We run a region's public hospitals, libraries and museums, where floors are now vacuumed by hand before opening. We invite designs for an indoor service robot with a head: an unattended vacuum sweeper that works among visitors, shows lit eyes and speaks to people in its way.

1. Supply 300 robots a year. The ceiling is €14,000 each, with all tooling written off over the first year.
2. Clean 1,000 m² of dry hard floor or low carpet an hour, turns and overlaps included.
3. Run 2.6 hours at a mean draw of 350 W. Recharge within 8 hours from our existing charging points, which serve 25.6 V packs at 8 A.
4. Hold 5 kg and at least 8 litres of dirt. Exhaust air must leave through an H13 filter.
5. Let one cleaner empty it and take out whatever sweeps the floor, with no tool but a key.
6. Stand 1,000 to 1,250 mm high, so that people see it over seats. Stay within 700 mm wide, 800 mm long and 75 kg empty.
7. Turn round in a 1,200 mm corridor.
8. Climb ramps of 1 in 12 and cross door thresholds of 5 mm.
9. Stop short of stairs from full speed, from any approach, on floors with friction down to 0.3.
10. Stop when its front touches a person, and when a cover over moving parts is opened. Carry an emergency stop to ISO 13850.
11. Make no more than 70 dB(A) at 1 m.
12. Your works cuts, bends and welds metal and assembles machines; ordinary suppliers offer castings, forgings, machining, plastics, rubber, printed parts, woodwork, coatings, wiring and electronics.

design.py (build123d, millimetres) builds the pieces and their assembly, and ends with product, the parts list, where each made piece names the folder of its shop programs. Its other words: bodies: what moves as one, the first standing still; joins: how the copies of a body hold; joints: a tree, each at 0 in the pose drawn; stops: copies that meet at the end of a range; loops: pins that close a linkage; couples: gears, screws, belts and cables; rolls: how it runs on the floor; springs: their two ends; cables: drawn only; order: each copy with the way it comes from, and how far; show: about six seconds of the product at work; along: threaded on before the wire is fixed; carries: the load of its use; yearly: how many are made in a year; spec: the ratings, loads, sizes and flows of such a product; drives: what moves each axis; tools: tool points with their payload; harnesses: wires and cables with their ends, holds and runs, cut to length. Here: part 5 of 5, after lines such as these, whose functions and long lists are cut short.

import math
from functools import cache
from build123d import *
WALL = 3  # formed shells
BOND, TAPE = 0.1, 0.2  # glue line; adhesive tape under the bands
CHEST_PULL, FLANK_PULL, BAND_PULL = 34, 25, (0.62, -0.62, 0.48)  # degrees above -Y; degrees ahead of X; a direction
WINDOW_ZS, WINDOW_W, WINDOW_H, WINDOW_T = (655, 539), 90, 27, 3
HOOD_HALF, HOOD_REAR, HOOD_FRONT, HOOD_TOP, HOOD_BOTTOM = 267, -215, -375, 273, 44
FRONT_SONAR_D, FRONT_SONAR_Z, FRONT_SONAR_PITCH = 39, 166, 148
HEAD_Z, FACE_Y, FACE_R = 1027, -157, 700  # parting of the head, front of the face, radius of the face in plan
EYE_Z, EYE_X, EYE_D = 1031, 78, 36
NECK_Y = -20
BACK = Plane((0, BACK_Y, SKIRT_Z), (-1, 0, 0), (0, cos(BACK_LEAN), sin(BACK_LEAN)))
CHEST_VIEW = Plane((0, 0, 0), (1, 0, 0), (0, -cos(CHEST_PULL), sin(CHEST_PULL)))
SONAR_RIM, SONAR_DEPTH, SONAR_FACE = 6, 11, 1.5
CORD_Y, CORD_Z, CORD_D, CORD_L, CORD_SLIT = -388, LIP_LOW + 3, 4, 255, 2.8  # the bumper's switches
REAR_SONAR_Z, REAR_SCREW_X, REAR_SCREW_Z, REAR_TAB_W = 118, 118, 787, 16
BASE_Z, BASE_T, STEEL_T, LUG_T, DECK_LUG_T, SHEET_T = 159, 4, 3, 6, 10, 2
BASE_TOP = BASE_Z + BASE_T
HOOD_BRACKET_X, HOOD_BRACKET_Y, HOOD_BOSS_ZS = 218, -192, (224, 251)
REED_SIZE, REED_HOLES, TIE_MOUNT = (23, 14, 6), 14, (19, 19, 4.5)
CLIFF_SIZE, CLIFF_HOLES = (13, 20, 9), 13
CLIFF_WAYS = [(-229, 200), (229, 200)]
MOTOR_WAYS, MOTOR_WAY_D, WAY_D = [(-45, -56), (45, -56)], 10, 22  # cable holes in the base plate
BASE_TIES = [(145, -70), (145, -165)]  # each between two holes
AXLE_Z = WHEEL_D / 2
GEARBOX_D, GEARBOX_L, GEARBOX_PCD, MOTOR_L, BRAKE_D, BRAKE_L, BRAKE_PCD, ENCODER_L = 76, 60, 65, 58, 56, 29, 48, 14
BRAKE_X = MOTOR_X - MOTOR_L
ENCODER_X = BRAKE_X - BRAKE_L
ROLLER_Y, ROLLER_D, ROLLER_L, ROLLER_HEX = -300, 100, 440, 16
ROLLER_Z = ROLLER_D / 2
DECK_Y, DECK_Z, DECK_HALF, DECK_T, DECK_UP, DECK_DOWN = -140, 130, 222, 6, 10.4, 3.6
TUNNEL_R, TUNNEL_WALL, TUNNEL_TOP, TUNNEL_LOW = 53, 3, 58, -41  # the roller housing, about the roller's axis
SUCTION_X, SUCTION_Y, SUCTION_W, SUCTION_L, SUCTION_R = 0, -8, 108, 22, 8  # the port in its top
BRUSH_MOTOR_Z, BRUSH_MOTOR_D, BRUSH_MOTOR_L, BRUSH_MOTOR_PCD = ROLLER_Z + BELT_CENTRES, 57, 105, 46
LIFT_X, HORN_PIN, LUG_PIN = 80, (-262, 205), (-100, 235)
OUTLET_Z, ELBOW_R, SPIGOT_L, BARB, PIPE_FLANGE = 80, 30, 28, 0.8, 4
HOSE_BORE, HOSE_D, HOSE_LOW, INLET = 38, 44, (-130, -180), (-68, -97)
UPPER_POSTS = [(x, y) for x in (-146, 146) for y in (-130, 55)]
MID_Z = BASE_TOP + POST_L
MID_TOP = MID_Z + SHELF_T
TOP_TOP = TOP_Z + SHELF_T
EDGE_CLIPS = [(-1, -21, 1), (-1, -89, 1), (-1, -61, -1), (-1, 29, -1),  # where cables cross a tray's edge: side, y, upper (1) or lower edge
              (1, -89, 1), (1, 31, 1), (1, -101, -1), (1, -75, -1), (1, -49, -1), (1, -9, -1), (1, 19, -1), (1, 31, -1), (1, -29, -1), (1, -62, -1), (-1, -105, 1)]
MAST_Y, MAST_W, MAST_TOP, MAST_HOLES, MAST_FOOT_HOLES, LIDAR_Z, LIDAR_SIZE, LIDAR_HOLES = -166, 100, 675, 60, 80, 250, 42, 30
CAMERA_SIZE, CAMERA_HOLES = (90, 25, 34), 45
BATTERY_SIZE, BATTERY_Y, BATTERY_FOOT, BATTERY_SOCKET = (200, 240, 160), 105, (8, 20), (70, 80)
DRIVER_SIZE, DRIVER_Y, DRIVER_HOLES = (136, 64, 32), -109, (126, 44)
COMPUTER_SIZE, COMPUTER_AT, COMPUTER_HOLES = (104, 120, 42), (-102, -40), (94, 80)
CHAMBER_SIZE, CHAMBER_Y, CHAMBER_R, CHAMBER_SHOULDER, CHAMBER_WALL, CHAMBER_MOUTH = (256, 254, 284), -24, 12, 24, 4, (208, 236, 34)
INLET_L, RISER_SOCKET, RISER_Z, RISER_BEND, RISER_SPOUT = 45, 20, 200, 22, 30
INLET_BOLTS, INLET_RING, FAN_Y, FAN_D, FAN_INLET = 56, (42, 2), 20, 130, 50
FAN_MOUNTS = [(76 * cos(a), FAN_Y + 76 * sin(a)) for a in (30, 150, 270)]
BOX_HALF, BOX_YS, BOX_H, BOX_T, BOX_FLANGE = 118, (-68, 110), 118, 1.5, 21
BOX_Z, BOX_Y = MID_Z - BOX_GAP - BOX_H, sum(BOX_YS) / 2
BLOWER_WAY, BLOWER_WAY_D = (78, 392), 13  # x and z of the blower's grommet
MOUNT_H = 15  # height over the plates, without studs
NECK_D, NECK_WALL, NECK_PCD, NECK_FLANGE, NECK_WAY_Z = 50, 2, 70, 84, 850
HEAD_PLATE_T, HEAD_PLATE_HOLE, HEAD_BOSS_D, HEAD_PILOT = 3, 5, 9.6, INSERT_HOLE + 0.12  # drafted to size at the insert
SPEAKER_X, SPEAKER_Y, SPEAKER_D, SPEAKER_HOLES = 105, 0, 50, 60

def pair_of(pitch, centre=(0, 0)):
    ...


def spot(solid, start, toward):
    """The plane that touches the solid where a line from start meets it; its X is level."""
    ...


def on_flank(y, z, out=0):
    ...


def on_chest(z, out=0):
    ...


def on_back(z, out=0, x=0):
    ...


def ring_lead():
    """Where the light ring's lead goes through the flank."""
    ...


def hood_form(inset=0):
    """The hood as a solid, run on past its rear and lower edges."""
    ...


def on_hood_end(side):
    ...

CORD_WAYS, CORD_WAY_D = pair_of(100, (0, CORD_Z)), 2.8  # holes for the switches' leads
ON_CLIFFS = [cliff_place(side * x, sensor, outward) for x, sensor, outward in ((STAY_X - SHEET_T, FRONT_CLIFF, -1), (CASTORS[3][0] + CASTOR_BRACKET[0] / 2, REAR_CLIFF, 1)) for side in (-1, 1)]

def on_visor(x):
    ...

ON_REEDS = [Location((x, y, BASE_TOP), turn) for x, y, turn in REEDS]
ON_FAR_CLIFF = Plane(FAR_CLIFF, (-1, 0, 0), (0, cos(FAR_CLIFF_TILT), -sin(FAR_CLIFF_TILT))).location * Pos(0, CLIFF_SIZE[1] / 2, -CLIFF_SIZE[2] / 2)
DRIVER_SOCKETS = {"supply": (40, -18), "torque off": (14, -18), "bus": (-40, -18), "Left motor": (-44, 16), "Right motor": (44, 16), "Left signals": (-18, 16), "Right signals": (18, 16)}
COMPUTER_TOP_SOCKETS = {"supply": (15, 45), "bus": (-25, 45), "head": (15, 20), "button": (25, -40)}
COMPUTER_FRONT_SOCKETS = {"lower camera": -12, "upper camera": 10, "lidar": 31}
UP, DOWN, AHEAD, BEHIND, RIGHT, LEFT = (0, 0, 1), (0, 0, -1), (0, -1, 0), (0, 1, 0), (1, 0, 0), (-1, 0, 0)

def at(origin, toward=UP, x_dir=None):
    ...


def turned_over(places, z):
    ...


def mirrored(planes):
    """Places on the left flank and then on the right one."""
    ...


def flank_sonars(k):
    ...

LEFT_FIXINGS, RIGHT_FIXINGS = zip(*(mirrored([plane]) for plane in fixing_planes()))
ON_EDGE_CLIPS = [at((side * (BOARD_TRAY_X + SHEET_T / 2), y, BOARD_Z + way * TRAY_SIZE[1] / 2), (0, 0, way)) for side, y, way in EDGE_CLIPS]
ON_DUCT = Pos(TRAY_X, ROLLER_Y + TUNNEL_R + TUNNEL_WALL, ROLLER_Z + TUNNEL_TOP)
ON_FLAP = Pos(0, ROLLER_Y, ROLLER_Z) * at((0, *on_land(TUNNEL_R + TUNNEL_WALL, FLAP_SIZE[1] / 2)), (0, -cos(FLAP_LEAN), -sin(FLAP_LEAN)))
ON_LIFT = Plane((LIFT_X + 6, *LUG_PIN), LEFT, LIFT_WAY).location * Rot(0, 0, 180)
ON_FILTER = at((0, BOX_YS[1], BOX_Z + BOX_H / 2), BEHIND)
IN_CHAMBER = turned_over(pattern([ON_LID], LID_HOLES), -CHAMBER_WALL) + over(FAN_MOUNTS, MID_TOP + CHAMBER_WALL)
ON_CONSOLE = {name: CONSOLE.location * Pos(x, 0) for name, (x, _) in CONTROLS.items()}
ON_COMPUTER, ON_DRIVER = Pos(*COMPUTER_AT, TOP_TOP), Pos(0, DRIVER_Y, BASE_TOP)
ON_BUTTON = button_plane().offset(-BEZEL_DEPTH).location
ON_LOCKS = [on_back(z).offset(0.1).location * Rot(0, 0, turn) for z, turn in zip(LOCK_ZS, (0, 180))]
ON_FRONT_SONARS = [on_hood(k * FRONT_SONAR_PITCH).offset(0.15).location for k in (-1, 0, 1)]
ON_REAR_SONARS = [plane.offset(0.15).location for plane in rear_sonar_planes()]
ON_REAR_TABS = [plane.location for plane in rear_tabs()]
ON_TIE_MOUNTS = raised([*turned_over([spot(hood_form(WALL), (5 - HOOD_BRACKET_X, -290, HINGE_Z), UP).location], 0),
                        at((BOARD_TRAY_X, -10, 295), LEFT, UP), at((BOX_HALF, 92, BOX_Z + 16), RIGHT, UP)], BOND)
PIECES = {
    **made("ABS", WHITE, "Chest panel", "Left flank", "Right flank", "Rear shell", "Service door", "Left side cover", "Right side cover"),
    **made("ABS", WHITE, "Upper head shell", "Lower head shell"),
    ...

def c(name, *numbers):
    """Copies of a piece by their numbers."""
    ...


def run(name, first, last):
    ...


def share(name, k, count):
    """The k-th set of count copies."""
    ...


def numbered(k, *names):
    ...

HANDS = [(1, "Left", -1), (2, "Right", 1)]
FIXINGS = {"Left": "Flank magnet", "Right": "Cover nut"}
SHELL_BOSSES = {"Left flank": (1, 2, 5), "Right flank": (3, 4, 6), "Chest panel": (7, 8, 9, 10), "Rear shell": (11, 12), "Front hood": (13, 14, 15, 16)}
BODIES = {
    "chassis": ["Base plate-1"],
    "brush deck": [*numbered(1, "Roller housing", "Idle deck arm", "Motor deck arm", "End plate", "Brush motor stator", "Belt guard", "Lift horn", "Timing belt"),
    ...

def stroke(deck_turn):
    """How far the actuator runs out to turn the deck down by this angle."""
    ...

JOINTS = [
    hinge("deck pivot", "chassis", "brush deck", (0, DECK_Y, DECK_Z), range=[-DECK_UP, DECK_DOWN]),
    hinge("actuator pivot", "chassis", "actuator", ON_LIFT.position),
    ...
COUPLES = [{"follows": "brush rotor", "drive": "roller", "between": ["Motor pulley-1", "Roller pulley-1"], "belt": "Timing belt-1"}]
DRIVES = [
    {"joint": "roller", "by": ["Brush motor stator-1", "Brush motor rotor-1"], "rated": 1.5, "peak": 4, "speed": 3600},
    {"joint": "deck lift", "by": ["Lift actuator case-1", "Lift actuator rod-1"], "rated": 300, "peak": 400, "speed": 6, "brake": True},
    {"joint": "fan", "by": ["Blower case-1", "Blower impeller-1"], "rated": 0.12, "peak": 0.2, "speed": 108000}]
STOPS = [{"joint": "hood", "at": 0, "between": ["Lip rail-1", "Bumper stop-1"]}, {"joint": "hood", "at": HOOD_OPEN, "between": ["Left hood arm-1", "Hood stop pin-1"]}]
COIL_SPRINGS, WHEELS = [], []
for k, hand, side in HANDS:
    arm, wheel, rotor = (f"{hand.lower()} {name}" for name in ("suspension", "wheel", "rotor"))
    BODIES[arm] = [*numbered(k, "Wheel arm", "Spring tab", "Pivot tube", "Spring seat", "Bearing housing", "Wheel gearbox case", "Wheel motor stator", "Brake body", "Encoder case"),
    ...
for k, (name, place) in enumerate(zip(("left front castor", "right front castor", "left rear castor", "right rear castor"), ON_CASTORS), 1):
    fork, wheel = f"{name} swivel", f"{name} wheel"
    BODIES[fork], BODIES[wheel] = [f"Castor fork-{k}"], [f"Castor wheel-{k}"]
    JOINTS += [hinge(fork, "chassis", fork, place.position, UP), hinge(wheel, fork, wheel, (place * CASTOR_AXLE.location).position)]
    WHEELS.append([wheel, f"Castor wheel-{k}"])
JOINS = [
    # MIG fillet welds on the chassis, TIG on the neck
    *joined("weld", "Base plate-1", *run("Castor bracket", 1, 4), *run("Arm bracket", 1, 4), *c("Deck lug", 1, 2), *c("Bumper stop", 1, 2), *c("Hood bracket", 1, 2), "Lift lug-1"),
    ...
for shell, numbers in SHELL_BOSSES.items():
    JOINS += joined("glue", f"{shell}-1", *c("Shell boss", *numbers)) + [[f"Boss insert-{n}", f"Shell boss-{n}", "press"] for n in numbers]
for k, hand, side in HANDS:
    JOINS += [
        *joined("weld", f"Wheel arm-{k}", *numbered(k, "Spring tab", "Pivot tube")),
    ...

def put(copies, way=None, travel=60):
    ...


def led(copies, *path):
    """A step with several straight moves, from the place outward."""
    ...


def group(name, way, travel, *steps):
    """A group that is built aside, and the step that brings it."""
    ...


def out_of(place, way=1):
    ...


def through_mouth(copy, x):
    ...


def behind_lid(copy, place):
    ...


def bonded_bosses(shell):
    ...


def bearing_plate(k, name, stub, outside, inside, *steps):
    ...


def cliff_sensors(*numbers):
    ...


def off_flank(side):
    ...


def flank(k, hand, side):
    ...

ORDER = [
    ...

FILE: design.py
    *group("air system", UP, 400,
           put("Middle shelf-1"), put(run("Middle shelf nut", 1, 4), UP), put(c("Middle shelf nut", 5, 6), BEHIND), put(run("Post", 5, 8), UP), put(run("Post screw, thread lock", 5, 8), DOWN),
           *group("chamber", UP, 320,
                  put("Bag chamber-1"), *[behind_lid(f"{name}-{k}", place) for name in ("Sealing washer", "Lid stud") for k, place in enumerate(IN_CHAMBER[:4], 1)],
                  put(run("Chamber nut", 1, 4), BEHIND)),
           through_mouth("Inlet O-ring-1", INLET[0]), through_mouth("Inlet pipe-1", INLET[0]), put(c("Inlet screw", 1, 2), DOWN),
           *[through_mouth(copy, x) for k, (x, _) in enumerate(pair_of(INLET_BOLTS, INLET), 5) for copy in (f"Sealing washer-{k + 3}", f"Chamber nut-{k}")],
           *[through_mouth(copy, x) for k, (x, _) in enumerate(FAN_MOUNTS, 1) for copy in (f"Sealing washer-{k + 4}", f"Mount screw, thread lock-{k}")],
           *[put(numbered(k, "Blower mount stud", "Blower mount rubber", "Blower mount plate"), DOWN) for k in (1, 2, 3)],
           *group("blower", DOWN, 60, put(["Blower case-1", "Blower impeller-1"]), put("Blower guard-1", UP), put("Blower gasket-1", UP)), put(run("Blower nut", 1, 3), DOWN, 100),
           *group("silencer", DOWN, 130, put("Silencer box-1"), put(["Silencer grommet-1", *c("Silencer nut", 1, 2)], AHEAD), put(run("Silencer pad", 1, 3), UP, 130),
                  {"put": run("Corner seam", 1, 4), "in_place": "poured"},  # laid with a cartridge gun
                  put("Filter gasket-1", BEHIND), put("Box gasket-1", UP), put(run("Box spacer", 1, 4), UP)),
           put(run("Silencer screw", 1, 4), DOWN, 130), put("Exhaust filter-1", BEHIND), put(c("Filter thumb screw", 1, 2), BEHIND)),
    put(run("Post screw, thread lock", 9, 12), UP), put("Tie mount-2", LEFT, 20), put("Tie mount-3", RIGHT, 20),
    *group("top shelf", UP, 60,
           put("Top shelf-1"), put(run("Top shelf nut", 1, 8), DOWN), *[put(f"Top shelf nut-{k}", out_of(place, -1), 20) for k, place in enumerate(ON_REAR_TABS, 9)],
           *group("neck", UP, 60, put("Neck tube-1"), put("Neck flange-1", DOWN), put("Neck flange-2", UP)), put(run("Neck screw, thread lock", 1, 4), DOWN),
           put(["Emergency stop switch-1", "Emergency stop button-1"], BACK.z_dir), put(["Main switch-1", "Charge socket-1"], BACK.z_dir), put(run("Panel nut", 1, 3), -BACK.z_dir, 40),
           put(["Navigation computer-1", *c("Shoulder bracket", 1, 2)], UP), put(run("Top shelf screw", 1, 8), UP)),
    put(run("Post screw, thread lock", 13, 16), UP),
    *group("sensor mast", AHEAD, 100, put("Sensor mast-1"), put(["Lidar-1", *c("Depth camera", 1, 2)], AHEAD),
           *group("far cliff sensor", AHEAD, 60, put("Cliff bracket-1"), put("Far cliff sensor-1", out_of(ON_FAR_CLIFF)), put(c("Cliff sensor screw", 9, 10), out_of(ON_FAR_CLIFF))),
           put(run("Sensor screw", 1, 8), BEHIND)),
    put(c("Mast screw", 1, 2), UP), put(c("Mast screw", 3, 4), AHEAD),
    *group("brush deck", AHEAD, 260,
           put("Roller housing-1"), put("Sealing strip-1", LEFT, 460), put("Front flap-1", out_of(ON_FLAP)),
           put(["Lift horn-1", "Port gasket-1"], UP), put(c("Horn screw", 1, 2), DOWN, 120), put(c("Deck nut", 1, 2), UP),
           *group("tray cover", BEHIND, 120,
                  put("Tray cover-1"), put(c("Tray cover nut", 1, 2), AHEAD, 120), put("Tray cover nut-3", UP), put("Tray gasket-1", AHEAD, 120),
                  put("Suction duct-1", BEHIND), put(c("Duct screw", 1, 2), BEHIND, 100)),
           put(c("Tray cover screw", 1, 2), BEHIND), led(c("Deck nut", 3, 4), (0, -30, 0), (0, 0, -110)),
           put("Debris tray-1", AHEAD, 120), led("Tray thumb screw-1", (0, 0, -20), (0, -60, 0)),
           *bearing_plate(2, "Motor deck arm", "Drive stub", RIGHT, LEFT, put("Deck bush-2", LEFT)), put(c("Deck arm screw, thread lock", 2, 4, 6), RIGHT),
           put("Idle deck arm-1", LEFT), put(c("Deck arm screw, thread lock", 1, 3, 5), LEFT), put("Deck bush-1", RIGHT, 30), put("Roller brush-1", LEFT, 460),
           *bearing_plate(1, "End plate", "Idle stub", LEFT, RIGHT), put(c("End plate thumb screw", 1, 2), LEFT),
           led(["Brush motor stator-1", "Brush motor rotor-1"], (-30, 0, 0), (0, 0, 100)), put(run("Brush motor screw, thread lock", 1, 4), RIGHT), put("Pulley key-1", UP, 20),
           put("Motor pulley-1", RIGHT), {"put": ["Timing belt-1"], "in_place": "wound"},  # the endless belt is looped over the pulley's flange
           put("Roller pulley-1", RIGHT), put("Pulley washer-1", RIGHT), put("Pulley screw, thread lock-1", RIGHT), put("Belt guard-1", RIGHT), put(c("Guard screw", 1, 2), RIGHT),
           *[put(copies, (side, 0, 0)) for k, _, side in HANDS for copies in (f"Deck skid-{k}", share("Skid screw, thread lock", k, 2))]),
    put("Deck pivot screw, thread lock-1", LEFT, 100), put("Deck pivot screw, thread lock-2", RIGHT, 100),
    led(["Lift actuator case-1", "Lift actuator rod-1"], (25, 0, 0), (0, -300, 0)), put(c("Actuator pin, thread lock", 1, 2), RIGHT, 40),
    put("Battery-1", BEHIND, 300), put("Battery stop-2", BEHIND), put(c("Battery thumb screw", 1, 2), UP, 30),
    led("Inlet riser-1", (0, 0, RISER_SOCKET + 5), (0, 260, 0)), through_mouth("Motor filter-1", 0), through_mouth("Bag shelf-1", 0), put("Dust bag-1", BEHIND, 400),
    *group("chamber lid", BEHIND, 200, put("Chamber lid-1"), put("Lid gasket-1", AHEAD)), put(run("Lid knurled nut", 1, 4), BEHIND),
    *group("chest", UP, 420,
           put("Chest panel-1"), *bonded_bosses("Chest panel"), put("Window strap-1", BEHIND), put("Upstand window-1", AHEAD),
           *group("button", out_of(ON_BUTTON), 80, put("Button bezel-1"), put("Chest button-1", out_of(ON_BUTTON)), put("Panel nut-4", out_of(ON_BUTTON, -1))),
           *[step for k in (1, 2) for step in group(f"window {k}", CHEST_VIEW.z_dir, 40, put(f"Sensor window-{k}"), put(f"Light pipe-{k}", -on_chest(WINDOW_ZS[k - 1]).z_dir))]),
    put(c("Shell screw", 7, 8), DOWN, 30), put(c("Shell screw", 9, 10), BEHIND, 20),
    *group("hood", AHEAD, 220,
           put("Front hood-1"), *bonded_bosses("Front hood"), put("Switch magnet-3", RIGHT), put("Tie mount-1", DOWN), put(run("Front sonar", 1, 3), out_of(ON_FRONT_SONARS[1])),
           *[put(f"End plug-{k}", on_hood_end(side).z_dir) for k, _, side in HANDS],
           *group("bumper", DOWN, 60, put("Bumper lip-1"), put(c("Bumper switch", 1, 2), DOWN, 20),
                  put("Lip rail-1", BEHIND), put(run("Lip tab", 1, 3), AHEAD), put(run("Lip screw", 1, 6), BEHIND), *cliff_sensors(1, 2))),
    put(c("Shell screw", *SHELL_BOSSES["Front hood"]), BEHIND, 40),
    *[step for hand in HANDS for step in flank(*hand)], put(run("Shell screw", 1, 4), DOWN, 30), put(c("Shell screw", 5, 6), UP, 30),
    *group("back", BACK.z_dir, 250,
           put("Rear shell-1"), *bonded_bosses("Rear shell"), put(run("Door seat", 1, 6), -BACK.z_dir), put("Service door-1", BACK.z_dir), put("Switch magnet-4", -BACK.z_dir),
           *[put(f"Rear sonar-{k}", out_of(place)) for k, place in enumerate(ON_REAR_SONARS, 1)],
           # each key plug comes with its barrel, and only the cam is screwed on from behind
           *[put(f"Lock {name}-{k}", out_of(place, way)) for k, place in enumerate(ON_LOCKS, 1) for name, way in (("barrel", 1), ("nut", -1), ("cam", -1))]),
    put(c("Shell screw", 11, 12), DOWN, 170),
    *[put(f"Shell screw-{k}", out_of(place)) for k, place in enumerate(ON_REAR_TABS, 17)],
    put("Neck sleeve-1", UP, 170), put("Lower head shell-1", UP, 120),
    *group("head plate", UP, 60,
           put("Head plate-1"), put(run("Head plate nut", 1, 4), DOWN), put(run("Standoff", 13, 16), BEHIND), put("Eye board-1", AHEAD), put(run("Board screw", 13, 16), AHEAD),
           put(c("Speaker", 1, 2), UP), put(run("Speaker screw", 1, 4), UP)),
    put(run("Neck screw, thread lock", 5, 8), UP),
    *group("face", UP, 200, put("Face rim-1"), put("Visor-1", BEHIND), *[put(f"Eye lens-{k}", -on_visor(side * EYE_X).z_dir) for k, _, side in HANDS],
           put("Upper head shell-1", BEHIND), put(run("Head insert", 1, 4), DOWN)),
    put(run("Head screw", 1, 4), DOWN, 80),
    *[put(f"{hand} band-1", (side * BAND_PULL[0], *BAND_PULL[1:]), 100) for _, hand, side in HANDS],
    *[step for k, hand, side in HANDS for step in group(f"{hand} cover", off_flank(side), 100, put(f"{hand} side cover-1"), put(f"{hand} grip-1", off_flank(side)),
                                                        put([f"Switch magnet-{k}", *run("Cover magnet", 1, 4) * (side < 0)], (-side, 0, 0)))],
    *[put(f"Cover screw-{k}", out_of(place)) for k, place in enumerate(RIGHT_FIXINGS, 1)]]


# ---------------------------------------------------------------- the pins of the boards' plugs, from pin 1 on
VOLTS = 25.6
LINK_PINS = ["+24V", "+24V", "GND", "GND", "ENABLE", "MOTORS_LIVE", "FAN_PWM", "FAN_TACH", "BRUSH_TACH", "BRUSH_PWM", "LIFT_UP", "LIFT_DOWN", "LIFT_POT", "POT_REF",
             "MID_LIVE", "STOP_A_LIVE", "STOP_B_LIVE", "CLOSE_A", "CLOSE_B", "BRAKES_OFF"]
STOP_PINS = ["STOP_FEED", "STOP_A", "STOP_FEED", "STOP_B"]
CHARGE_PINS = ["PLUGGED", "GND", "CHARGE"]
MAIN_PINS = ["+24V", None, "MAIN", "RELEASE"]
TORQUE_OFF_PINS = ["STOP_A", "COIL_A", "STOP_B", "COIL_B"]
BRAKE_PINS = {"Left": ["STOP_A", "BRAKE_A"], "Right": ["STOP_B", "BRAKE_B"]}
BLOWER_PINS = ["BLOWER", "BLOWER", "FAN_PWM", "GND", "GND", "FAN_TACH"]
BRUSH_PINS = ["BRUSH", "BRUSH_PWM", "GND", "BRUSH_TACH"]
LIFT_PINS = ["LIFT_A", "LIFT_B", "POT_REF", "LIFT_POT", "GND"]
CAN_PINS = ["CAN_H", "CAN_L", "GND"]
COMPUTER_PINS = ["+24V_PC", "GND", *CAN_PINS]
SONAR_PINS = ["+12V_SONAR", "GND", "RS485_A", "RS485_B"]
FLANK_PINS = [*SONAR_PINS, "+12V_RING", "RINGS"]
HOOD_PINS = [*SONAR_PINS, "BUMP_L", "GND", "BUMP_R", "GND", "+5V_CLIFF", "GND", "CLIFF_LF", "+5V_CLIFF", "GND", "CLIFF_RF"]
COVER_LOOP = {"L": ["RUN", "LOOP_A", "LOOP_A", "LOOP_B"], "R": ["LOOP_B", "ENABLE"]}  # left cover, hood, right cover and rear door in series
FAR_CLIFF_PINS = ["+5V_CLIFF", "GND", "CLIFF_FAR"]
HEAD_PINS = ["+5V", "GND", "EYE_R", "EYE_L", "VOICE", "GND"]


def side_pins(hand):
    return [*FLANK_PINS, "+5V_CLIFF", "GND", f"CLIFF_{hand}R", *COVER_LOOP[hand]]


def speaker_pins(hand):
    return [f"SPK_{hand}P", f"SPK_{hand}N"]


# ---------------------------------------------------------------- hose and wiring
# Rail      Source                                         Volts  Current
# battery   pack, through the power board's 40 A fuse      25.6   20 A, 31 A at peak; charged with 8 A through a 10 A fuse
# motors    battery rail, two stop relays; precharged      25.6   wheels 11.7 A (fuse 15), blower 11.7 A (15), brush 4.7 A (7.5), lift 0.6 A (2)
# logic     battery rail, 5 A fuse, main switch at "run"   25.6   2.2 A, of which 1.5 A (fuse 2) for the computer with lidar, cameras and head
# stop      the same fuse, at "run" or "push", stop button 25.6   0.7 A in two channels, each with a relay coil, a brake and a torque-off input
# 12 V      3 A converter on the controller board          12     1.1 A: sonars (fuse 0.5), light rings (1.1)
# 5 V       3 A converter on the controller board          5      0.4 A: cliff sensors (fuse 0.5), bus drivers, the 3.3 V regulator
# head      computer                                       5      1 A: eye lamps, amplifier
#
# Load                             Driver or input                                Harness
# wheel motors, encoders           wheel driver, on the CAN bus                   Left and Right wheel, Wheel supply, Wheel bus
# brakes                           transistors on the power board                 Left and Right wheel, Link
# brush motor, blower              own drivers; speed and tacho by the controller Brush, Blower, Link
# deck lift, its potentiometer     bridge on the power board                      Lift, Link
# emergency stop                   cuts relay coils, brake coils and wheel torque Console, Torque off
# main switch, charge socket       power board; a charger's plug drops the relays Console
# brake release                    key held at "push"; the stop button overrides  Console
# hood, cover and door switches    in series with the relays' enable line         Left and Right side, Link
# sonars, cliff sensors, bumpers   controller; a bump also trips the enable line  Hood, Rear, Far cliff, Left and Right side and flank
# light rings                      transistor on the controller board             Left and Right side and flank
# lidar, cameras, chest button     computer                                       Lidar, Upper and Lower camera, Button
# eye lamps, speakers              eye board                                      Head, Left and Right speaker
SUCTION_HOSE = {"d": HOSE_D, "finish": "dark grey rubber",
                "through": [*[["brush deck", [*HOSE_LOW, ON_DUCT.position.Z + OUTLET_Z + ELBOW_R + rise], UP] for rise in (4, SPIGOT_L + 4)],
                            ["chassis", [*INLET, MID_Z - 50], UP], ["chassis", [*INLET, MID_Z - 15], UP]]}
HOOD_PLUG, FLANK_PLUG, REAR_PLUG = (-198, -184, 192), (266, -30, 315), (-150, 218, 235)  # where the shells' harnesses part from the chassis's
OPEN_FRAME, OPEN_HEAD = "Battery stop-2", "Neck screw, thread lock-5"
SIGNAL_COLOURS = ("white", "yellow", "green", "blue", "grey", "violet", "orange", "brown")


def xyz(point):
    return [round(v, 3) for v in point]


def plug_on(board, ref):
    return {"board": f"{board} board-1", "ref": ref}


def end(copy, by, place, **words):
    return {"on": copy, "by": by, "at": xyz(place.position), "out": xyz(out_of(place)), "row": xyz(place.x_axis.direction), **words}


def driver_socket(name, by, **words):
    return end("Wheel driver-1", by, ON_DRIVER * Pos(*DRIVER_SOCKETS[name], DRIVER_SIZE[2] + 3), keyed="label", **words)


def computer_socket(name, by):
    if name in COMPUTER_FRONT_SOCKETS:
        return end("Navigation computer-1", by, ON_COMPUTER * at((COMPUTER_FRONT_SOCKETS[name], -COMPUTER_SIZE[1] / 2 - 1, 22), AHEAD))
    return end("Navigation computer-1", by, ON_COMPUTER * Pos(*COMPUTER_TOP_SOCKETS[name], COMPUTER_SIZE[2] + 3))


def sonar_socket(copy, place):
    return end(copy, "JST PH 4", *turned_over([place], -SONAR_DEPTH), keyed="any sonar fits any place on the bus")


def cliff_socket(k):
    """Each sensor is laid so that the socket in its side looks up."""
    way = math.copysign(1, ON_CLIFFS[k - 1].x_axis.direction.Z)
    return end(f"Cliff sensor-{k}", "JST GH 3", ON_CLIFFS[k - 1] * at((way * CLIFF_SIZE[0] / 2, 6, CLIFF_SIZE[2] / 2), (way, 0, 0)), keyed="reach")


def tie(copy, point, along):
    return {"tie": copy, "at": xyz(point), "along": along}


def taped(copy, point, along):
    return {"by": "tape", "on": copy, "at": xyz(point), "along": along}


def breakout(point, along):
    return {"at": xyz(point), "along": along}


def tray_edge(side, y, way, across=7):
    """A tie on the saddle of an edge clip."""
    k = EDGE_CLIPS.index((side, y, way))
    return tie(f"Edge clip-{k + 1}", (ON_EDGE_CLIPS[k] * Pos(-side * 7, 0, 2 + across / 2)).position, RIGHT)


def on_mount(k, across):
    return tie(f"Tie mount-{k}", (ON_TIE_MOUNTS[k - 1] * Pos(0, 0, TIE_MOUNT[2] + across / 2)).position, BEHIND)


def up_post(k, x, pitch):
    return {name: tie(f"Post-{k}", (x, UPPER_POSTS[1][1], 630 + n * pitch), UP) for n, name in enumerate(("low", "middle", "high"), -1)}


def covered(cover, *via):
    return {"via": list(via), "cover": cover}


def wires(first, second, nets, size, amps, from_pin=1):
    """Pin to pin, in the order of the nets. Supplies carry the amps, and signals next to none."""
    def wire(k, net):
        supply = net[0] == "+" or net in ("BAT", "WHEELS", "BLOWER", "BRUSH", "CHARGE", "MAIN", "RELEASE", "STOP_FEED")
        colour = "black" if net == "GND" else "red" if supply else SIGNAL_COLOURS[(k + from_pin) % len(SIGNAL_COLOURS)]
        loaded = supply or net in ("GND", "RINGS", "LIFT_A", "LIFT_B", *STOP_PINS) or net.startswith(("PHASE", "BRAKE_", "SPK"))
        return [net, f"{first}.{k + from_pin}", f"{second}.{k + 1}", f"{size} {colour}", amps if loaded else 0.02]
    return [wire(k, net) for k, net in enumerate(nets) if net]


def harness(name, ends, holds, runs, *wiring, after=OPEN_FRAME, **words):
    return {"name": name, "after": after, "ends": ends, "holds": holds, "runs": runs, "wires": [wire for part in wiring for wire in part], **words}

def wheel_harness(k, hand, side):
    def lead(x, d):
        return at((side * x, -d / 2, AXLE_Z), AHEAD)

    def nets(*names):
        return [f"{name}_{hand[0]}" for name in names]

    x, y = MOTOR_WAYS[k - 1]
    lane, clip, lengths = (y + 12, -29, (175, 135, 165)) if side < 0 else (y, -62, (90, 130, 165))  # the brake's way to the power board
    return harness(
        f"{hand} wheel",
        {"phases": driver_socket(f"{hand} motor", "MR30", fitted_in_place=True), "signals": driver_socket(f"{hand} signals", "JST PH 4", fitted_in_place=True),
         "board": {**plug_on("Power", f"J{10 + k}"), "fitted_in_place": True, "keyed": "either brake works on either channel", "after": OPEN_FRAME},
         "motor": end(f"Wheel motor stator-{k}", "lead", lead(BRAKE_X + 10, GEARBOX_D)), "brake": end(f"Brake body-{k}", "lead", lead(BRAKE_X - 17, BRAKE_D)),
         "encoder": end(f"Encoder case-{k}", "lead", lead(ENCODER_X - 7, BRAKE_D))},
        {"grommet": {"by": f"Motor grommet-{k}", "at": [x, y, BASE_Z + BASE_T / 2], "along": UP}, "above": breakout((x, y, BASE_TOP + 22), UP), "below": breakout((x, y, BASE_Z - 20), UP),
         "base": taped("Base plate-1", (100, lane, BASE_TOP + 1.7), RIGHT), "tray": {**tray_edge(1, clip, -1, 4), "after": OPEN_FRAME}},
        [["phases", 110, [x, y - 14, 240], "above"], ["signals", 95, [side * 28, y - 18, 228], "above"], ["above", 24, "grommet", 22, "below"],
         ["above", lengths[0], [x + 16, lane, 200], "base", lengths[1], "tray", lengths[2], [232, clip, 280], "board"],
         *[["below", 72, [side * at_x, y - 6, 110], name] for name, at_x in (("motor", 60), ("brake", 44), ("encoder", 32))]],
        wires("phases", "motor", nets("PHASE_U", "PHASE_V", "PHASE_W"), "AWG18 silicone", 6), wires("board", "brake", BRAKE_PINS[hand], "AWG22 silicone", 0.4),
        wires("signals", "encoder", nets("ENC_5V", "ENC_0V", "ENC_CLOCK", "ENC_DATA"), "AWG26 silicone", 0.02), after="Driver screw-1")


def inline(pins, place, out, other):
    return {"by": f"Micro-Fit 2x{len(pins) // 2}", "at": list(place), "out": out, "row": RIGHT if out[2] else UP, "mates": f"{other}.plug"}


def flank_plug(side, out, other):
    return inline(FLANK_PINS, (side * FLANK_PLUG[0], *FLANK_PLUG[1:]), out, other)


def reed_lead(k, way):
    return end(f"Cover switch-{k}", "lead", ON_REEDS[k - 1] * at((way * REED_SIZE[0] / 2, -4, REED_SIZE[2] / 2), (way, 0, 0)), pitch=1.5)


def side_harness(k, hand, side):
    pins, (x, y) = side_pins(hand[0]), CLIFF_WAYS[k - 1]
    ends = {"board": plug_on("Controller", ("J4", "J3")[k - 1]), "plug": flank_plug(side, DOWN, f"{hand} flank"), "cliff": cliff_socket(k + 2), "cover": reed_lead(k, side)}
    holds = {"fork": breakout((side * 250, -50, 260), UP), "base": breakout((side * 206, -30, BASE_TOP + 25), UP),
             "front way": taped("Base plate-1", (side * 206, -92, BASE_TOP + 2), BEHIND), "cover way": taped("Base plate-1", (side * 255, -106, BASE_TOP + 1.5), RIGHT),
             **{name: taped("Base plate-1", (side * 206, at_y, BASE_TOP + 2), BEHIND) for name, at_y in (("middle way", 40), ("rear way", 150))}}
    trunk = ["board", 70, "fork"]
    if side > 0:
        holds |= {"left": tray_edge(-1, -21, 1), "right": tray_edge(1, -49, -1), **{f"box {n}": taped("Silencer box-1", (at_x, -45, BOX_Z - 4), RIGHT) for n, at_x in enumerate((-100, 0, 100), 1)}}
        trunk = ["board", 105, [-232, -17, 415], "left", 150, [-150, -30, 390], "box 1", 102, "box 2", 102, "box 3", 150, [150, -47, 290], "right", 75, "fork"]
    runs = [covered("braid", *trunk), ["fork", 62, "plug"], ["fork", 105, [side * 212, -40, 215], "base"], ["base", 75, "front way", 62, "cover way", 50, [side * 286, -104, BASE_TOP + 3], "cover"],
            ["base", 80, "middle way", 113, "rear way", 125, [x, y - 8, BASE_TOP + 12], [x, y + 3, BASE_Z - 4], [side * 220, y + 26, BASE_Z - 18], "cliff"]]
    wiring = [wires("board", "plug", FLANK_PINS, "AWG24", 0.42), wires("board", "cliff", pins[6:9], "AWG26", 0.03, 7), wires("board", "cover", pins[9:11], "AWG26", 0.02, 10)]
    if side < 0:
        ends["hood"] = reed_lead(3, 1)
        runs.append(["front way", 130, [-229, -165, BASE_TOP + 3], "hood"])
        wiring.append(wires("board", "hood", pins[11:], "AWG26", 0.02, 12))
    else:  # the loop runs through the right cover's switch and then the rear door's
        ends["door"] = reed_lead(4, -1)
        runs.append(["rear way", 153, [180, 237, BASE_TOP + 2], "door"])
        wiring[2:] = [wires("board", "cover", pins[9:10], "AWG26", 0.02, 10), wires("cover", "door", ["LOOP_C"], "AWG26", 0.02, 2),
                      wires("board", "door", [None, *pins[10:]], "AWG26", 0.02, 10)]
    return harness(f"{hand} side", ends, holds, runs, *wiring)


def flank_harness(k, hand, side):
    """It is laid in the loose flank, and plugged through the side cover's opening."""
    ends = {"plug": flank_plug(side, UP, f"{hand} side"), "ring": end(f"{hand} light ring-1", "solder", *turned_over([mirrored([ring_lead()])[k - 1]], BOND)),
            **{name.lower(): sonar_socket(f"{name} flank sonar-{k}", flank_sonars(i)[k - 1]) for i, name in enumerate(("Upper", "Lower"))}}
    return harness(f"{hand} flank", ends, {"flank": taped(f"{hand} flank-1", mirrored([on_flank(40, 405, -WALL - 3)])[k - 1].position, UP)},
                   [["plug", 120, "flank", 110, [side * 228, 10, 440], "lower"], ["lower", 110, [side * 200, -14, 490], "upper"], ["flank", 125, [side * 245, 75, 415], "ring"]],
                   wires("plug", "lower", SONAR_PINS, "AWG28", 0.05), wires("lower", "upper", SONAR_PINS, "AWG28", 0.03), wires("plug", "ring", FLANK_PINS[4:], "AWG24", 0.42, 5),
                   after=f"{FIXINGS[hand]}-4")


def sonar_chain():
    return [wires(a, b, SONAR_PINS, "AWG28", 0.06) for a, b in (("plug", "sonar 1"), ("sonar 1", "sonar 2"), ("sonar 2", "sonar 3"))]


def in_hood(x, z, along, off=3):
    return taped("Front hood-1", spot(hood_form(WALL), (x, ROLLER_Y, z), AHEAD).offset(-off).origin, along)


def in_back(x, z, along):
    return taped("Rear shell-1", on_back(z, -WALL, x).offset(-2).origin, along)


def camera_harness(k, name, x, length):
    z = WINDOW_ZS[k - 1]
    return harness(name.capitalize(), {"computer": computer_socket(name, "USB-A"), "camera": end(f"Depth camera-{k}", "USB-C", at((-CAMERA_SIZE[0] / 2, MAST_Y - 17, z), LEFT))},
                   {"chamber": taped("Bag chamber-1", (x, CHAMBER_Y - CHAMBER_SIZE[1] / 2 - 2.5, z + 68), UP)}, [["computer", length, [x, -156, 765], "chamber", 110, [x - 6, -172, z + 18], "camera"]],
                   cables=[{"kind": "USB cable", "d": 3.5, "from": "computer", "to": "camera", "amps": 0.4}])


HARNESSES = [
    *[build(*hand) for hand in HANDS for build in (wheel_harness, side_harness, flank_harness)],
    harness("Battery", {"board": plug_on("Power", "J1"), "battery": end("Battery-1", "XT90", Pos(0, BATTERY_Y, BASE_TOP) * at((*BATTERY_SOCKET, BATTERY_SIZE[2] + 4), UP, BEHIND))},
            {"tray": tray_edge(1, -101, -1, 12), "back": on_mount(2, 12), "box": on_mount(3, 12)},
            [covered("sleeve", "board", 170, [255, -100, 265], "tray", 145, [148, -80, 250], "back", 140, "box", 200, [122, 150, 385], [88, 182, 402], "battery")],
            wires("board", "battery", ["GND", "BAT"], "6 mm2 silicone", 31)),
    harness("Wheel supply", {"board": plug_on("Power", "J5"), "driver": driver_socket("supply", "XT30")},
            {"tray": tray_edge(1, 31, -1), "lug": taped("Lift lug-1", (LIFT_X - 3, LUG_PIN[0] + 15, LUG_PIN[1] + 3), RIGHT)},
            [covered("sleeve", "board", 145, [245, 32, 278], "tray", 175, [130, -30, 236], "lug", 105, [44, -110, 255], "driver")], wires("board", "driver", ["GND", "WHEELS"], "AWG16 silicone", 11.7)),
    harness("Torque off", {"board": plug_on("Power", "J10"), "driver": driver_socket("torque off", "JST XH 4")}, {"tray": tray_edge(1, -75, -1, 4)},
            [covered("twisted", "board", 175, [236, -80, 300], "tray", 255, [110, -62, 215], [30, -75, 250], "driver")], wires("board", "driver", TORQUE_OFF_PINS, "AWG22", 0.02)),
    harness("Wheel bus", {"board": plug_on("Controller", "J5"), "driver": driver_socket("bus", "JST PH 3")}, {"tray": tray_edge(-1, -61, -1)},
            [covered("twisted", "board", 90, [-226, -58, 258], "tray", 190, [-90, -110, 240], "driver")], wires("board", "driver", CAN_PINS, "AWG24", 0.02)),
    harness("Blower", {"board": {**plug_on("Power", "J6"), "fitted_in_place": True}, "blower": end("Blower case-1", "lead", at((35, FAN_Y, MID_Z - MOUNT_H - 66), RIGHT))},
            {"tray": tray_edge(1, 31, 1), "box": taped("Silencer box-1", (BOX_HALF + 4, -45, BLOWER_WAY[1]), BEHIND)},
            [covered("sleeve", "board", 160, [250, 33, 395], "tray", 125, "box", 215, [105, -92, BLOWER_WAY[1]], *[[BLOWER_WAY[0], BOX_YS[0] + dy, BLOWER_WAY[1]] for dy in (-8, 10)], [68, 0, 384], "blower")],
            wires("board", "blower", BLOWER_PINS, "AWG18 silicone", 5.85)),
    harness("Brush", {"board": plug_on("Power", "J7"), "motor": end("Brush motor stator-1", "lead", Pos(135, ROLLER_Y, BRUSH_MOTOR_Z) * Rot(-45, 0, 0) * Pos(0, 0, BRUSH_MOTOR_D / 2))},
            {"tray": tray_edge(1, 19, -1), **{f"base {n}": tie("Base plate-1", (*p, BASE_TOP + 3.3), BEHIND) for n, p in enumerate(BASE_TIES, 1)}},
            [covered("braid", "board", 200, [262, 22, 300], "tray", 140, [150, -10, 200], "base 1", 98, "base 2", 145, [140, -240, 200], "motor")], wires("board", "motor", BRUSH_PINS, "AWG18 silicone", 4.7)),
    harness("Lift", {"board": plug_on("Power", "J8"), "actuator": end("Lift actuator case-1", "lead", ON_LIFT * at((9.5, 20.5, 45), RIGHT))},
            {"tray": tray_edge(1, -9, -1), "post": tie("Post-3", (162.5, -130, 205), UP)},
            [["board", 195, [232, 0, 310], "tray", 170, [158, -90, 190], "post", 100, [145, -142, 244], "actuator"]], wires("board", "actuator", LIFT_PINS, "AWG24 silicone", 0.6)),
    harness("Link", {"power": plug_on("Power", "J9"), "controller": plug_on("Controller", "J1")},
            {"right": tray_edge(1, -89, 1, 8), "left": tray_edge(-1, -89, 1, 8), **{f"box {n}": taped("Silencer box-1", (x, BOX_YS[0] - 5, BOX_Z + 14), RIGHT) for n, x in enumerate((100, 0, -100), 1)}},
            [covered("braid", "power", 110, [236, -80, 412], "right", 125, [150, -82, 395], "box 1", 102, "box 2", 102, "box 3", 125, [-150, -82, 395], "left", 110, [-236, -80, 412], "controller")],
            wires("power", "controller", LINK_PINS, "AWG22", 1.1)[:4], wires("power", "controller", LINK_PINS, "AWG26", 0.02)[4:]),
    harness("Console", {"stop plug": plug_on("Power", "J4"), "main plug": plug_on("Power", "J2"), "charge plug": plug_on("Power", "J3"),
                        **{name: end(copy, "lead", *turned_over([ON_CONSOLE[name]], -depth))
                           for name, copy, depth in (("stop", "Emergency stop switch-1", 36), ("main", "Main switch-1", 36), ("charge", "Charge socket-1", 24))}},
            {"fork": breakout((222, -40, 440), UP), **up_post(8, 161, 90), "shelf": taped("Top shelf-1", (112, 68, TOP_TOP + 5), RIGHT)},
            [["stop plug", 70, "fork"], ["main plug", 150, [250, -70, 370], "fork"], ["charge plug", 175, [258, -65, 360], "fork"],
             covered("braid", "fork", 165, [190, 30, 495], "low", 92, "middle", 92, "high", 130, [168, 60, 770], [145, 68, 788], "shelf"),
             ["shelf", 90, [70, 48, 792], "main"], ["shelf", 145, [20, 48, 790], "stop"], ["shelf", 220, [0, 58, 776], [-58, 55, 796], "charge"]],
            wires("stop plug", "stop", STOP_PINS, "AWG22", 0.4), wires("main plug", "main", MAIN_PINS, "AWG18", 2.9), wires("charge plug", "charge", CHARGE_PINS, "AWG16", 8)),
    harness("Computer", {"board": plug_on("Controller", "J2"), "supply": computer_socket("supply", "JST XH 2"), "bus": computer_socket("bus", "JST XH 3")},
            {**up_post(6, -159, 100), "fork": breakout((-158, 20, 835), UP)},
            [covered("braid", "board", 190, [-222, 35, 440], "low", 102, "middle", 102, "high", 120, [-167, 45, 770], "fork"), ["fork", 120, [-115, 10, 862], "supply"], covered("twisted", "fork", 75, [-142, 12, 852], "bus")],
            wires("board", "supply", COMPUTER_PINS[:2], "AWG22", 1.5), wires("board", "bus", CAN_PINS, "AWG24", 0.02, 3)),
    harness("Rear feed", {"board": plug_on("Controller", "J7"), "plug": inline(SONAR_PINS, REAR_PLUG, AHEAD, "Rear")},
            {"tray": tray_edge(-1, 29, -1, 4), "base": taped("Base plate-1", (REAR_PLUG[0], 120, BASE_TOP + 2), BEHIND)},
            [covered("twisted", "board", 100, [-226, 27, 258], "tray", 145, [-150, 45, 205], "base", 125, "plug")], wires("board", "plug", SONAR_PINS, "AWG26", 0.06)),
    harness("Rear", {"plug": inline(SONAR_PINS, REAR_PLUG, BEHIND, "Rear feed"), **{f"sonar {k}": sonar_socket(f"Rear sonar-{k}", place) for k, place in enumerate(ON_REAR_SONARS, 1)}},
            {"drop": in_back(REAR_PLUG[0], 180, UP), **{f"wall {k}": in_back(x, REAR_SONAR_Z + 12, RIGHT) for k, (x, _) in enumerate(pair_of(FRONT_SONAR_PITCH), 1)}},
            [["plug", 85, "drop", 70, [REAR_PLUG[0], 268, 150], "sonar 1"], *[[f"sonar {k}", 90, f"wall {k}", 90, f"sonar {k + 1}"] for k in (1, 2)]], *sonar_chain(), after="Rear sonar-3"),
    harness("Hood feed", {"board": plug_on("Controller", "J6"), "plug": inline(HOOD_PINS, HOOD_PLUG, BEHIND, "Hood")}, {"post": tie("Post-1", (-187.5, -130, 222), UP)},
            [covered("braid", "board", 125, [-228, -108, 275], [-200, -130, 256], "post", 65, "plug")], wires("board", "plug", HOOD_PINS, "AWG28", 0.06)),
    harness("Hood", {"plug": inline(HOOD_PINS, HOOD_PLUG, AHEAD, "Hood feed"), **{f"sonar {k}": sonar_socket(f"Front sonar-{k}", place) for k, place in enumerate(ON_FRONT_SONARS, 1)},
                     **{f"bumper {k}": end(f"Bumper switch-{k}", "lead", at((x, CORD_Y + CORD_D / 2, z), BEHIND), pitch=1) for k, (x, z) in enumerate(CORD_WAYS, 1)},
                     **{f"cliff {k}": cliff_socket(k) for k in (1, 2)}},
            {"bracket": tie("Hood bracket-1", (3.5 - HOOD_BRACKET_X, -228, 218), BEHIND),
             "roof": on_mount(1, 5),
             "brow": in_hood(-190, 225, RIGHT), "cheek": in_hood(-243, 205, UP, 2), "drop": in_hood(-FRONT_SONAR_PITCH, 196, UP), **{f"wall {k}": in_hood(x, 200, RIGHT) for k, x in enumerate((-95, 25, 110, 190), 1)},
             **{f"{name} {k}": in_hood(x, z, UP, 1.3) for k, (x, _) in enumerate(CORD_WAYS, 1) for name, z in (("high", 150), ("low", 80))},
             **{f"corner {k}": in_hood(side * 245, 120, UP, 1.5) for k, _, side in HANDS}},
            [covered("braid", "plug", 55, "bracket", 105, [-212, -262, 228], "roof", 110, [-216, -352, 238], "brow"), ["brow", 100, "wall 1", 125, "wall 2"],
             ["brow", 58, "drop", 48, [-FRONT_SONAR_PITCH, -364, 176], "sonar 1"], ["wall 1", 125, [-20, -352, 178], "sonar 2"], ["wall 2", 150, [125, -352, 178], "sonar 3"],
             ["roof", 120, [-232, -355, 240], "cheek", 88, "corner 1"], ["wall 2", 87, "wall 3", 82, "wall 4", 110, "corner 2"],
             *[[f"corner {k}", 74, [side * 246, -373, 95], [side * 250, -366, 63], f"cliff {k}"] for k, _, side in HANDS],
             *[[f"wall {k}", 75, f"high {k}", 72, f"low {k}", 75, [x, HOOD_FRONT + 12, 41], f"bumper {k}"] for k, (x, _) in enumerate(CORD_WAYS, 1)]], *sonar_chain(),
            *[wires("plug", name, HOOD_PINS[pin - 1:pin - 1 + count], "AWG28", 0.03, pin) for name, pin, count in (("bumper 1", 5, 2), ("bumper 2", 7, 2), ("cliff 1", 9, 3), ("cliff 2", 12, 3))],
            after="@hood"),
    harness("Far cliff", {"board": plug_on("Controller", "J8"), "sensor": end("Far cliff sensor-1", "JST GH 3", ON_FAR_CLIFF * at((CLIFF_SIZE[0] / 2, 6, CLIFF_SIZE[2] / 2), RIGHT))},
            {"tray": tray_edge(-1, -105, 1, 3), "shelf": taped("Middle shelf-1", (-110, -140, MID_Z - 1.5), RIGHT), "mast": taped("Sensor mast-1", (2 - MAST_W / 2, MAST_Y - 1.5, 510), UP)},
            [covered("twisted", "board", 110, [-228, -106, 405], "tray", 100, "shelf", 125, [-56, -162, 455], "mast", 85, [-52, -178, 556], "sensor")], wires("board", "sensor", FAR_CLIFF_PINS, "AWG26", 0.07)),
    harness("Lidar", {"computer": computer_socket("lidar", "RJ45"), "lidar": end("Lidar-1", "RJ45", at((-LIDAR_SIZE / 2, MAST_Y - LIDAR_SIZE / 2, LIDAR_Z), LEFT))},
            {f"mast {n}": taped("Sensor mast-1", (-MAST_W / 2 + 2, MAST_Y + SHEET_T + 2.5, z), UP) for n, z in enumerate((670, 560, 450, 340), 1)},
            [["computer", 150, [-66, -158, 765], "mast 1", 113, "mast 2", 113, "mast 3", 113, "mast 4", 118, [-72, -176, 275], "lidar"]],
            cables=[{"kind": "Cat6 slim patch cable", "d": 3.8, "from": "computer", "to": "lidar", "amps": 0.1}]),
    camera_harness(1, "upper camera", -90, 90), camera_harness(2, "lower camera", -106, 210),
    harness("Button", {"computer": computer_socket("button", "JST PH 3"), "button": end("Chest button-1", "lead", *turned_over([ON_BUTTON], -24))}, {},
            [["computer", 190, [-55, -92, 845], [-15, -120, 785], "button"]], wires("computer", "button", ["+5V", "START", "GND"], "AWG26", 0.02), after="@chest"),
    harness("Head", {"computer": computer_socket("head", "JST PH 6"), "board": {**plug_on("Eye", "J1"), "after": OPEN_HEAD}},  # it is led up the neck before the shells go on
            {"plate": {**taped("Head plate-1", (0, -68, HEAD_Z + HEAD_PLATE_T + 3), BEHIND), "after": OPEN_HEAD}},
            [covered("braid", "computer", 335, [-60, NECK_Y, NECK_WAY_Z], [-20, NECK_Y, NECK_WAY_Z], [0, NECK_Y, 890], [0, NECK_Y, HEAD_Z], "plate", 115, [0, -112, 1084], "board")],
            wires("computer", "board", HEAD_PINS, "AWG24", 1)),
    *[harness(f"{hand} speaker", {"board": plug_on("Eye", f"J{k + 1}"), "speaker": end(f"Speaker-{k}", "solder", at((side * SPEAKER_X, SPEAKER_Y - 16, HEAD_Z + 18), AHEAD))},
              {"plate": taped("Head plate-1", (side * 80, -66, HEAD_Z + HEAD_PLATE_T + 2), BEHIND)}, [covered("twisted", "board", 122, [side * 40, -112, 1076], "plate", 65, "speaker")],
              wires("board", "speaker", speaker_pins(hand[0]), "AWG24", 0.5), after=OPEN_HEAD) for k, hand, side in HANDS]]

product = {
    "name": "Indoor service robot with head, a mobile vacuum sweeper",
    "yearly": 300,
    "pieces": PIECES,
    "bodies": BODIES,
    "joins": JOINS,
    "joints": JOINTS,
    "stops": STOPS,
    "loops": [{"between": ["actuator rod", "brush deck"], "at": [LIFT_X + 6, *HORN_PIN], "axis": RIGHT}],  # the deck's weight keeps the pin at the end of its slot
    "couples": COUPLES,
    "springs": COIL_SPRINGS,
    "rolls": {"along": AHEAD, "wheels": WHEELS},
    "drives": DRIVES,
    "cables": [SUCTION_HOSE],
    "harnesses": HARNESSES,
    "order": ORDER,
    "tools": [{"on": "Bag chamber-1", "at": [0, CHAMBER_Y, MID_TOP + CHAMBER_WALL], "payload_kg": 5}],  # a full bag
    "carries": [{"on": ["Bag shelf-1"], "newtons": 50}],
    "show": [
        {"light": True, "seconds": 0.5},
        {"move": {"roller": 720, "fan": 1440}, "seconds": 0.8, "steady": True},
        {"move": {"roll": 700, "roller": 3600, "fan": 7200}, "seconds": 2.4, "steady": True},
        {"move": {"deck lift": stroke(-DECK_UP)}, "seconds": 0.9},
        {"move": {"roll": 400}, "seconds": 1.6},
        {"move": {"deck lift": 0}, "seconds": 0.7}],
    "spec": {"size": [626, 683, 1110], "grams": 65000,
             "volts": VOLTS, "watts": 350, "run_hours": 2.6,
             "flows": [{"of": "air", "bar": 0.1, "in": [SUCTION_X, ROLLER_Y + SUCTION_Y, ROLLER_Z + TUNNEL_TOP], "out": xyz((ON_FILTER * Pos(0, 0, -5)).position), "bore": 25}]}}
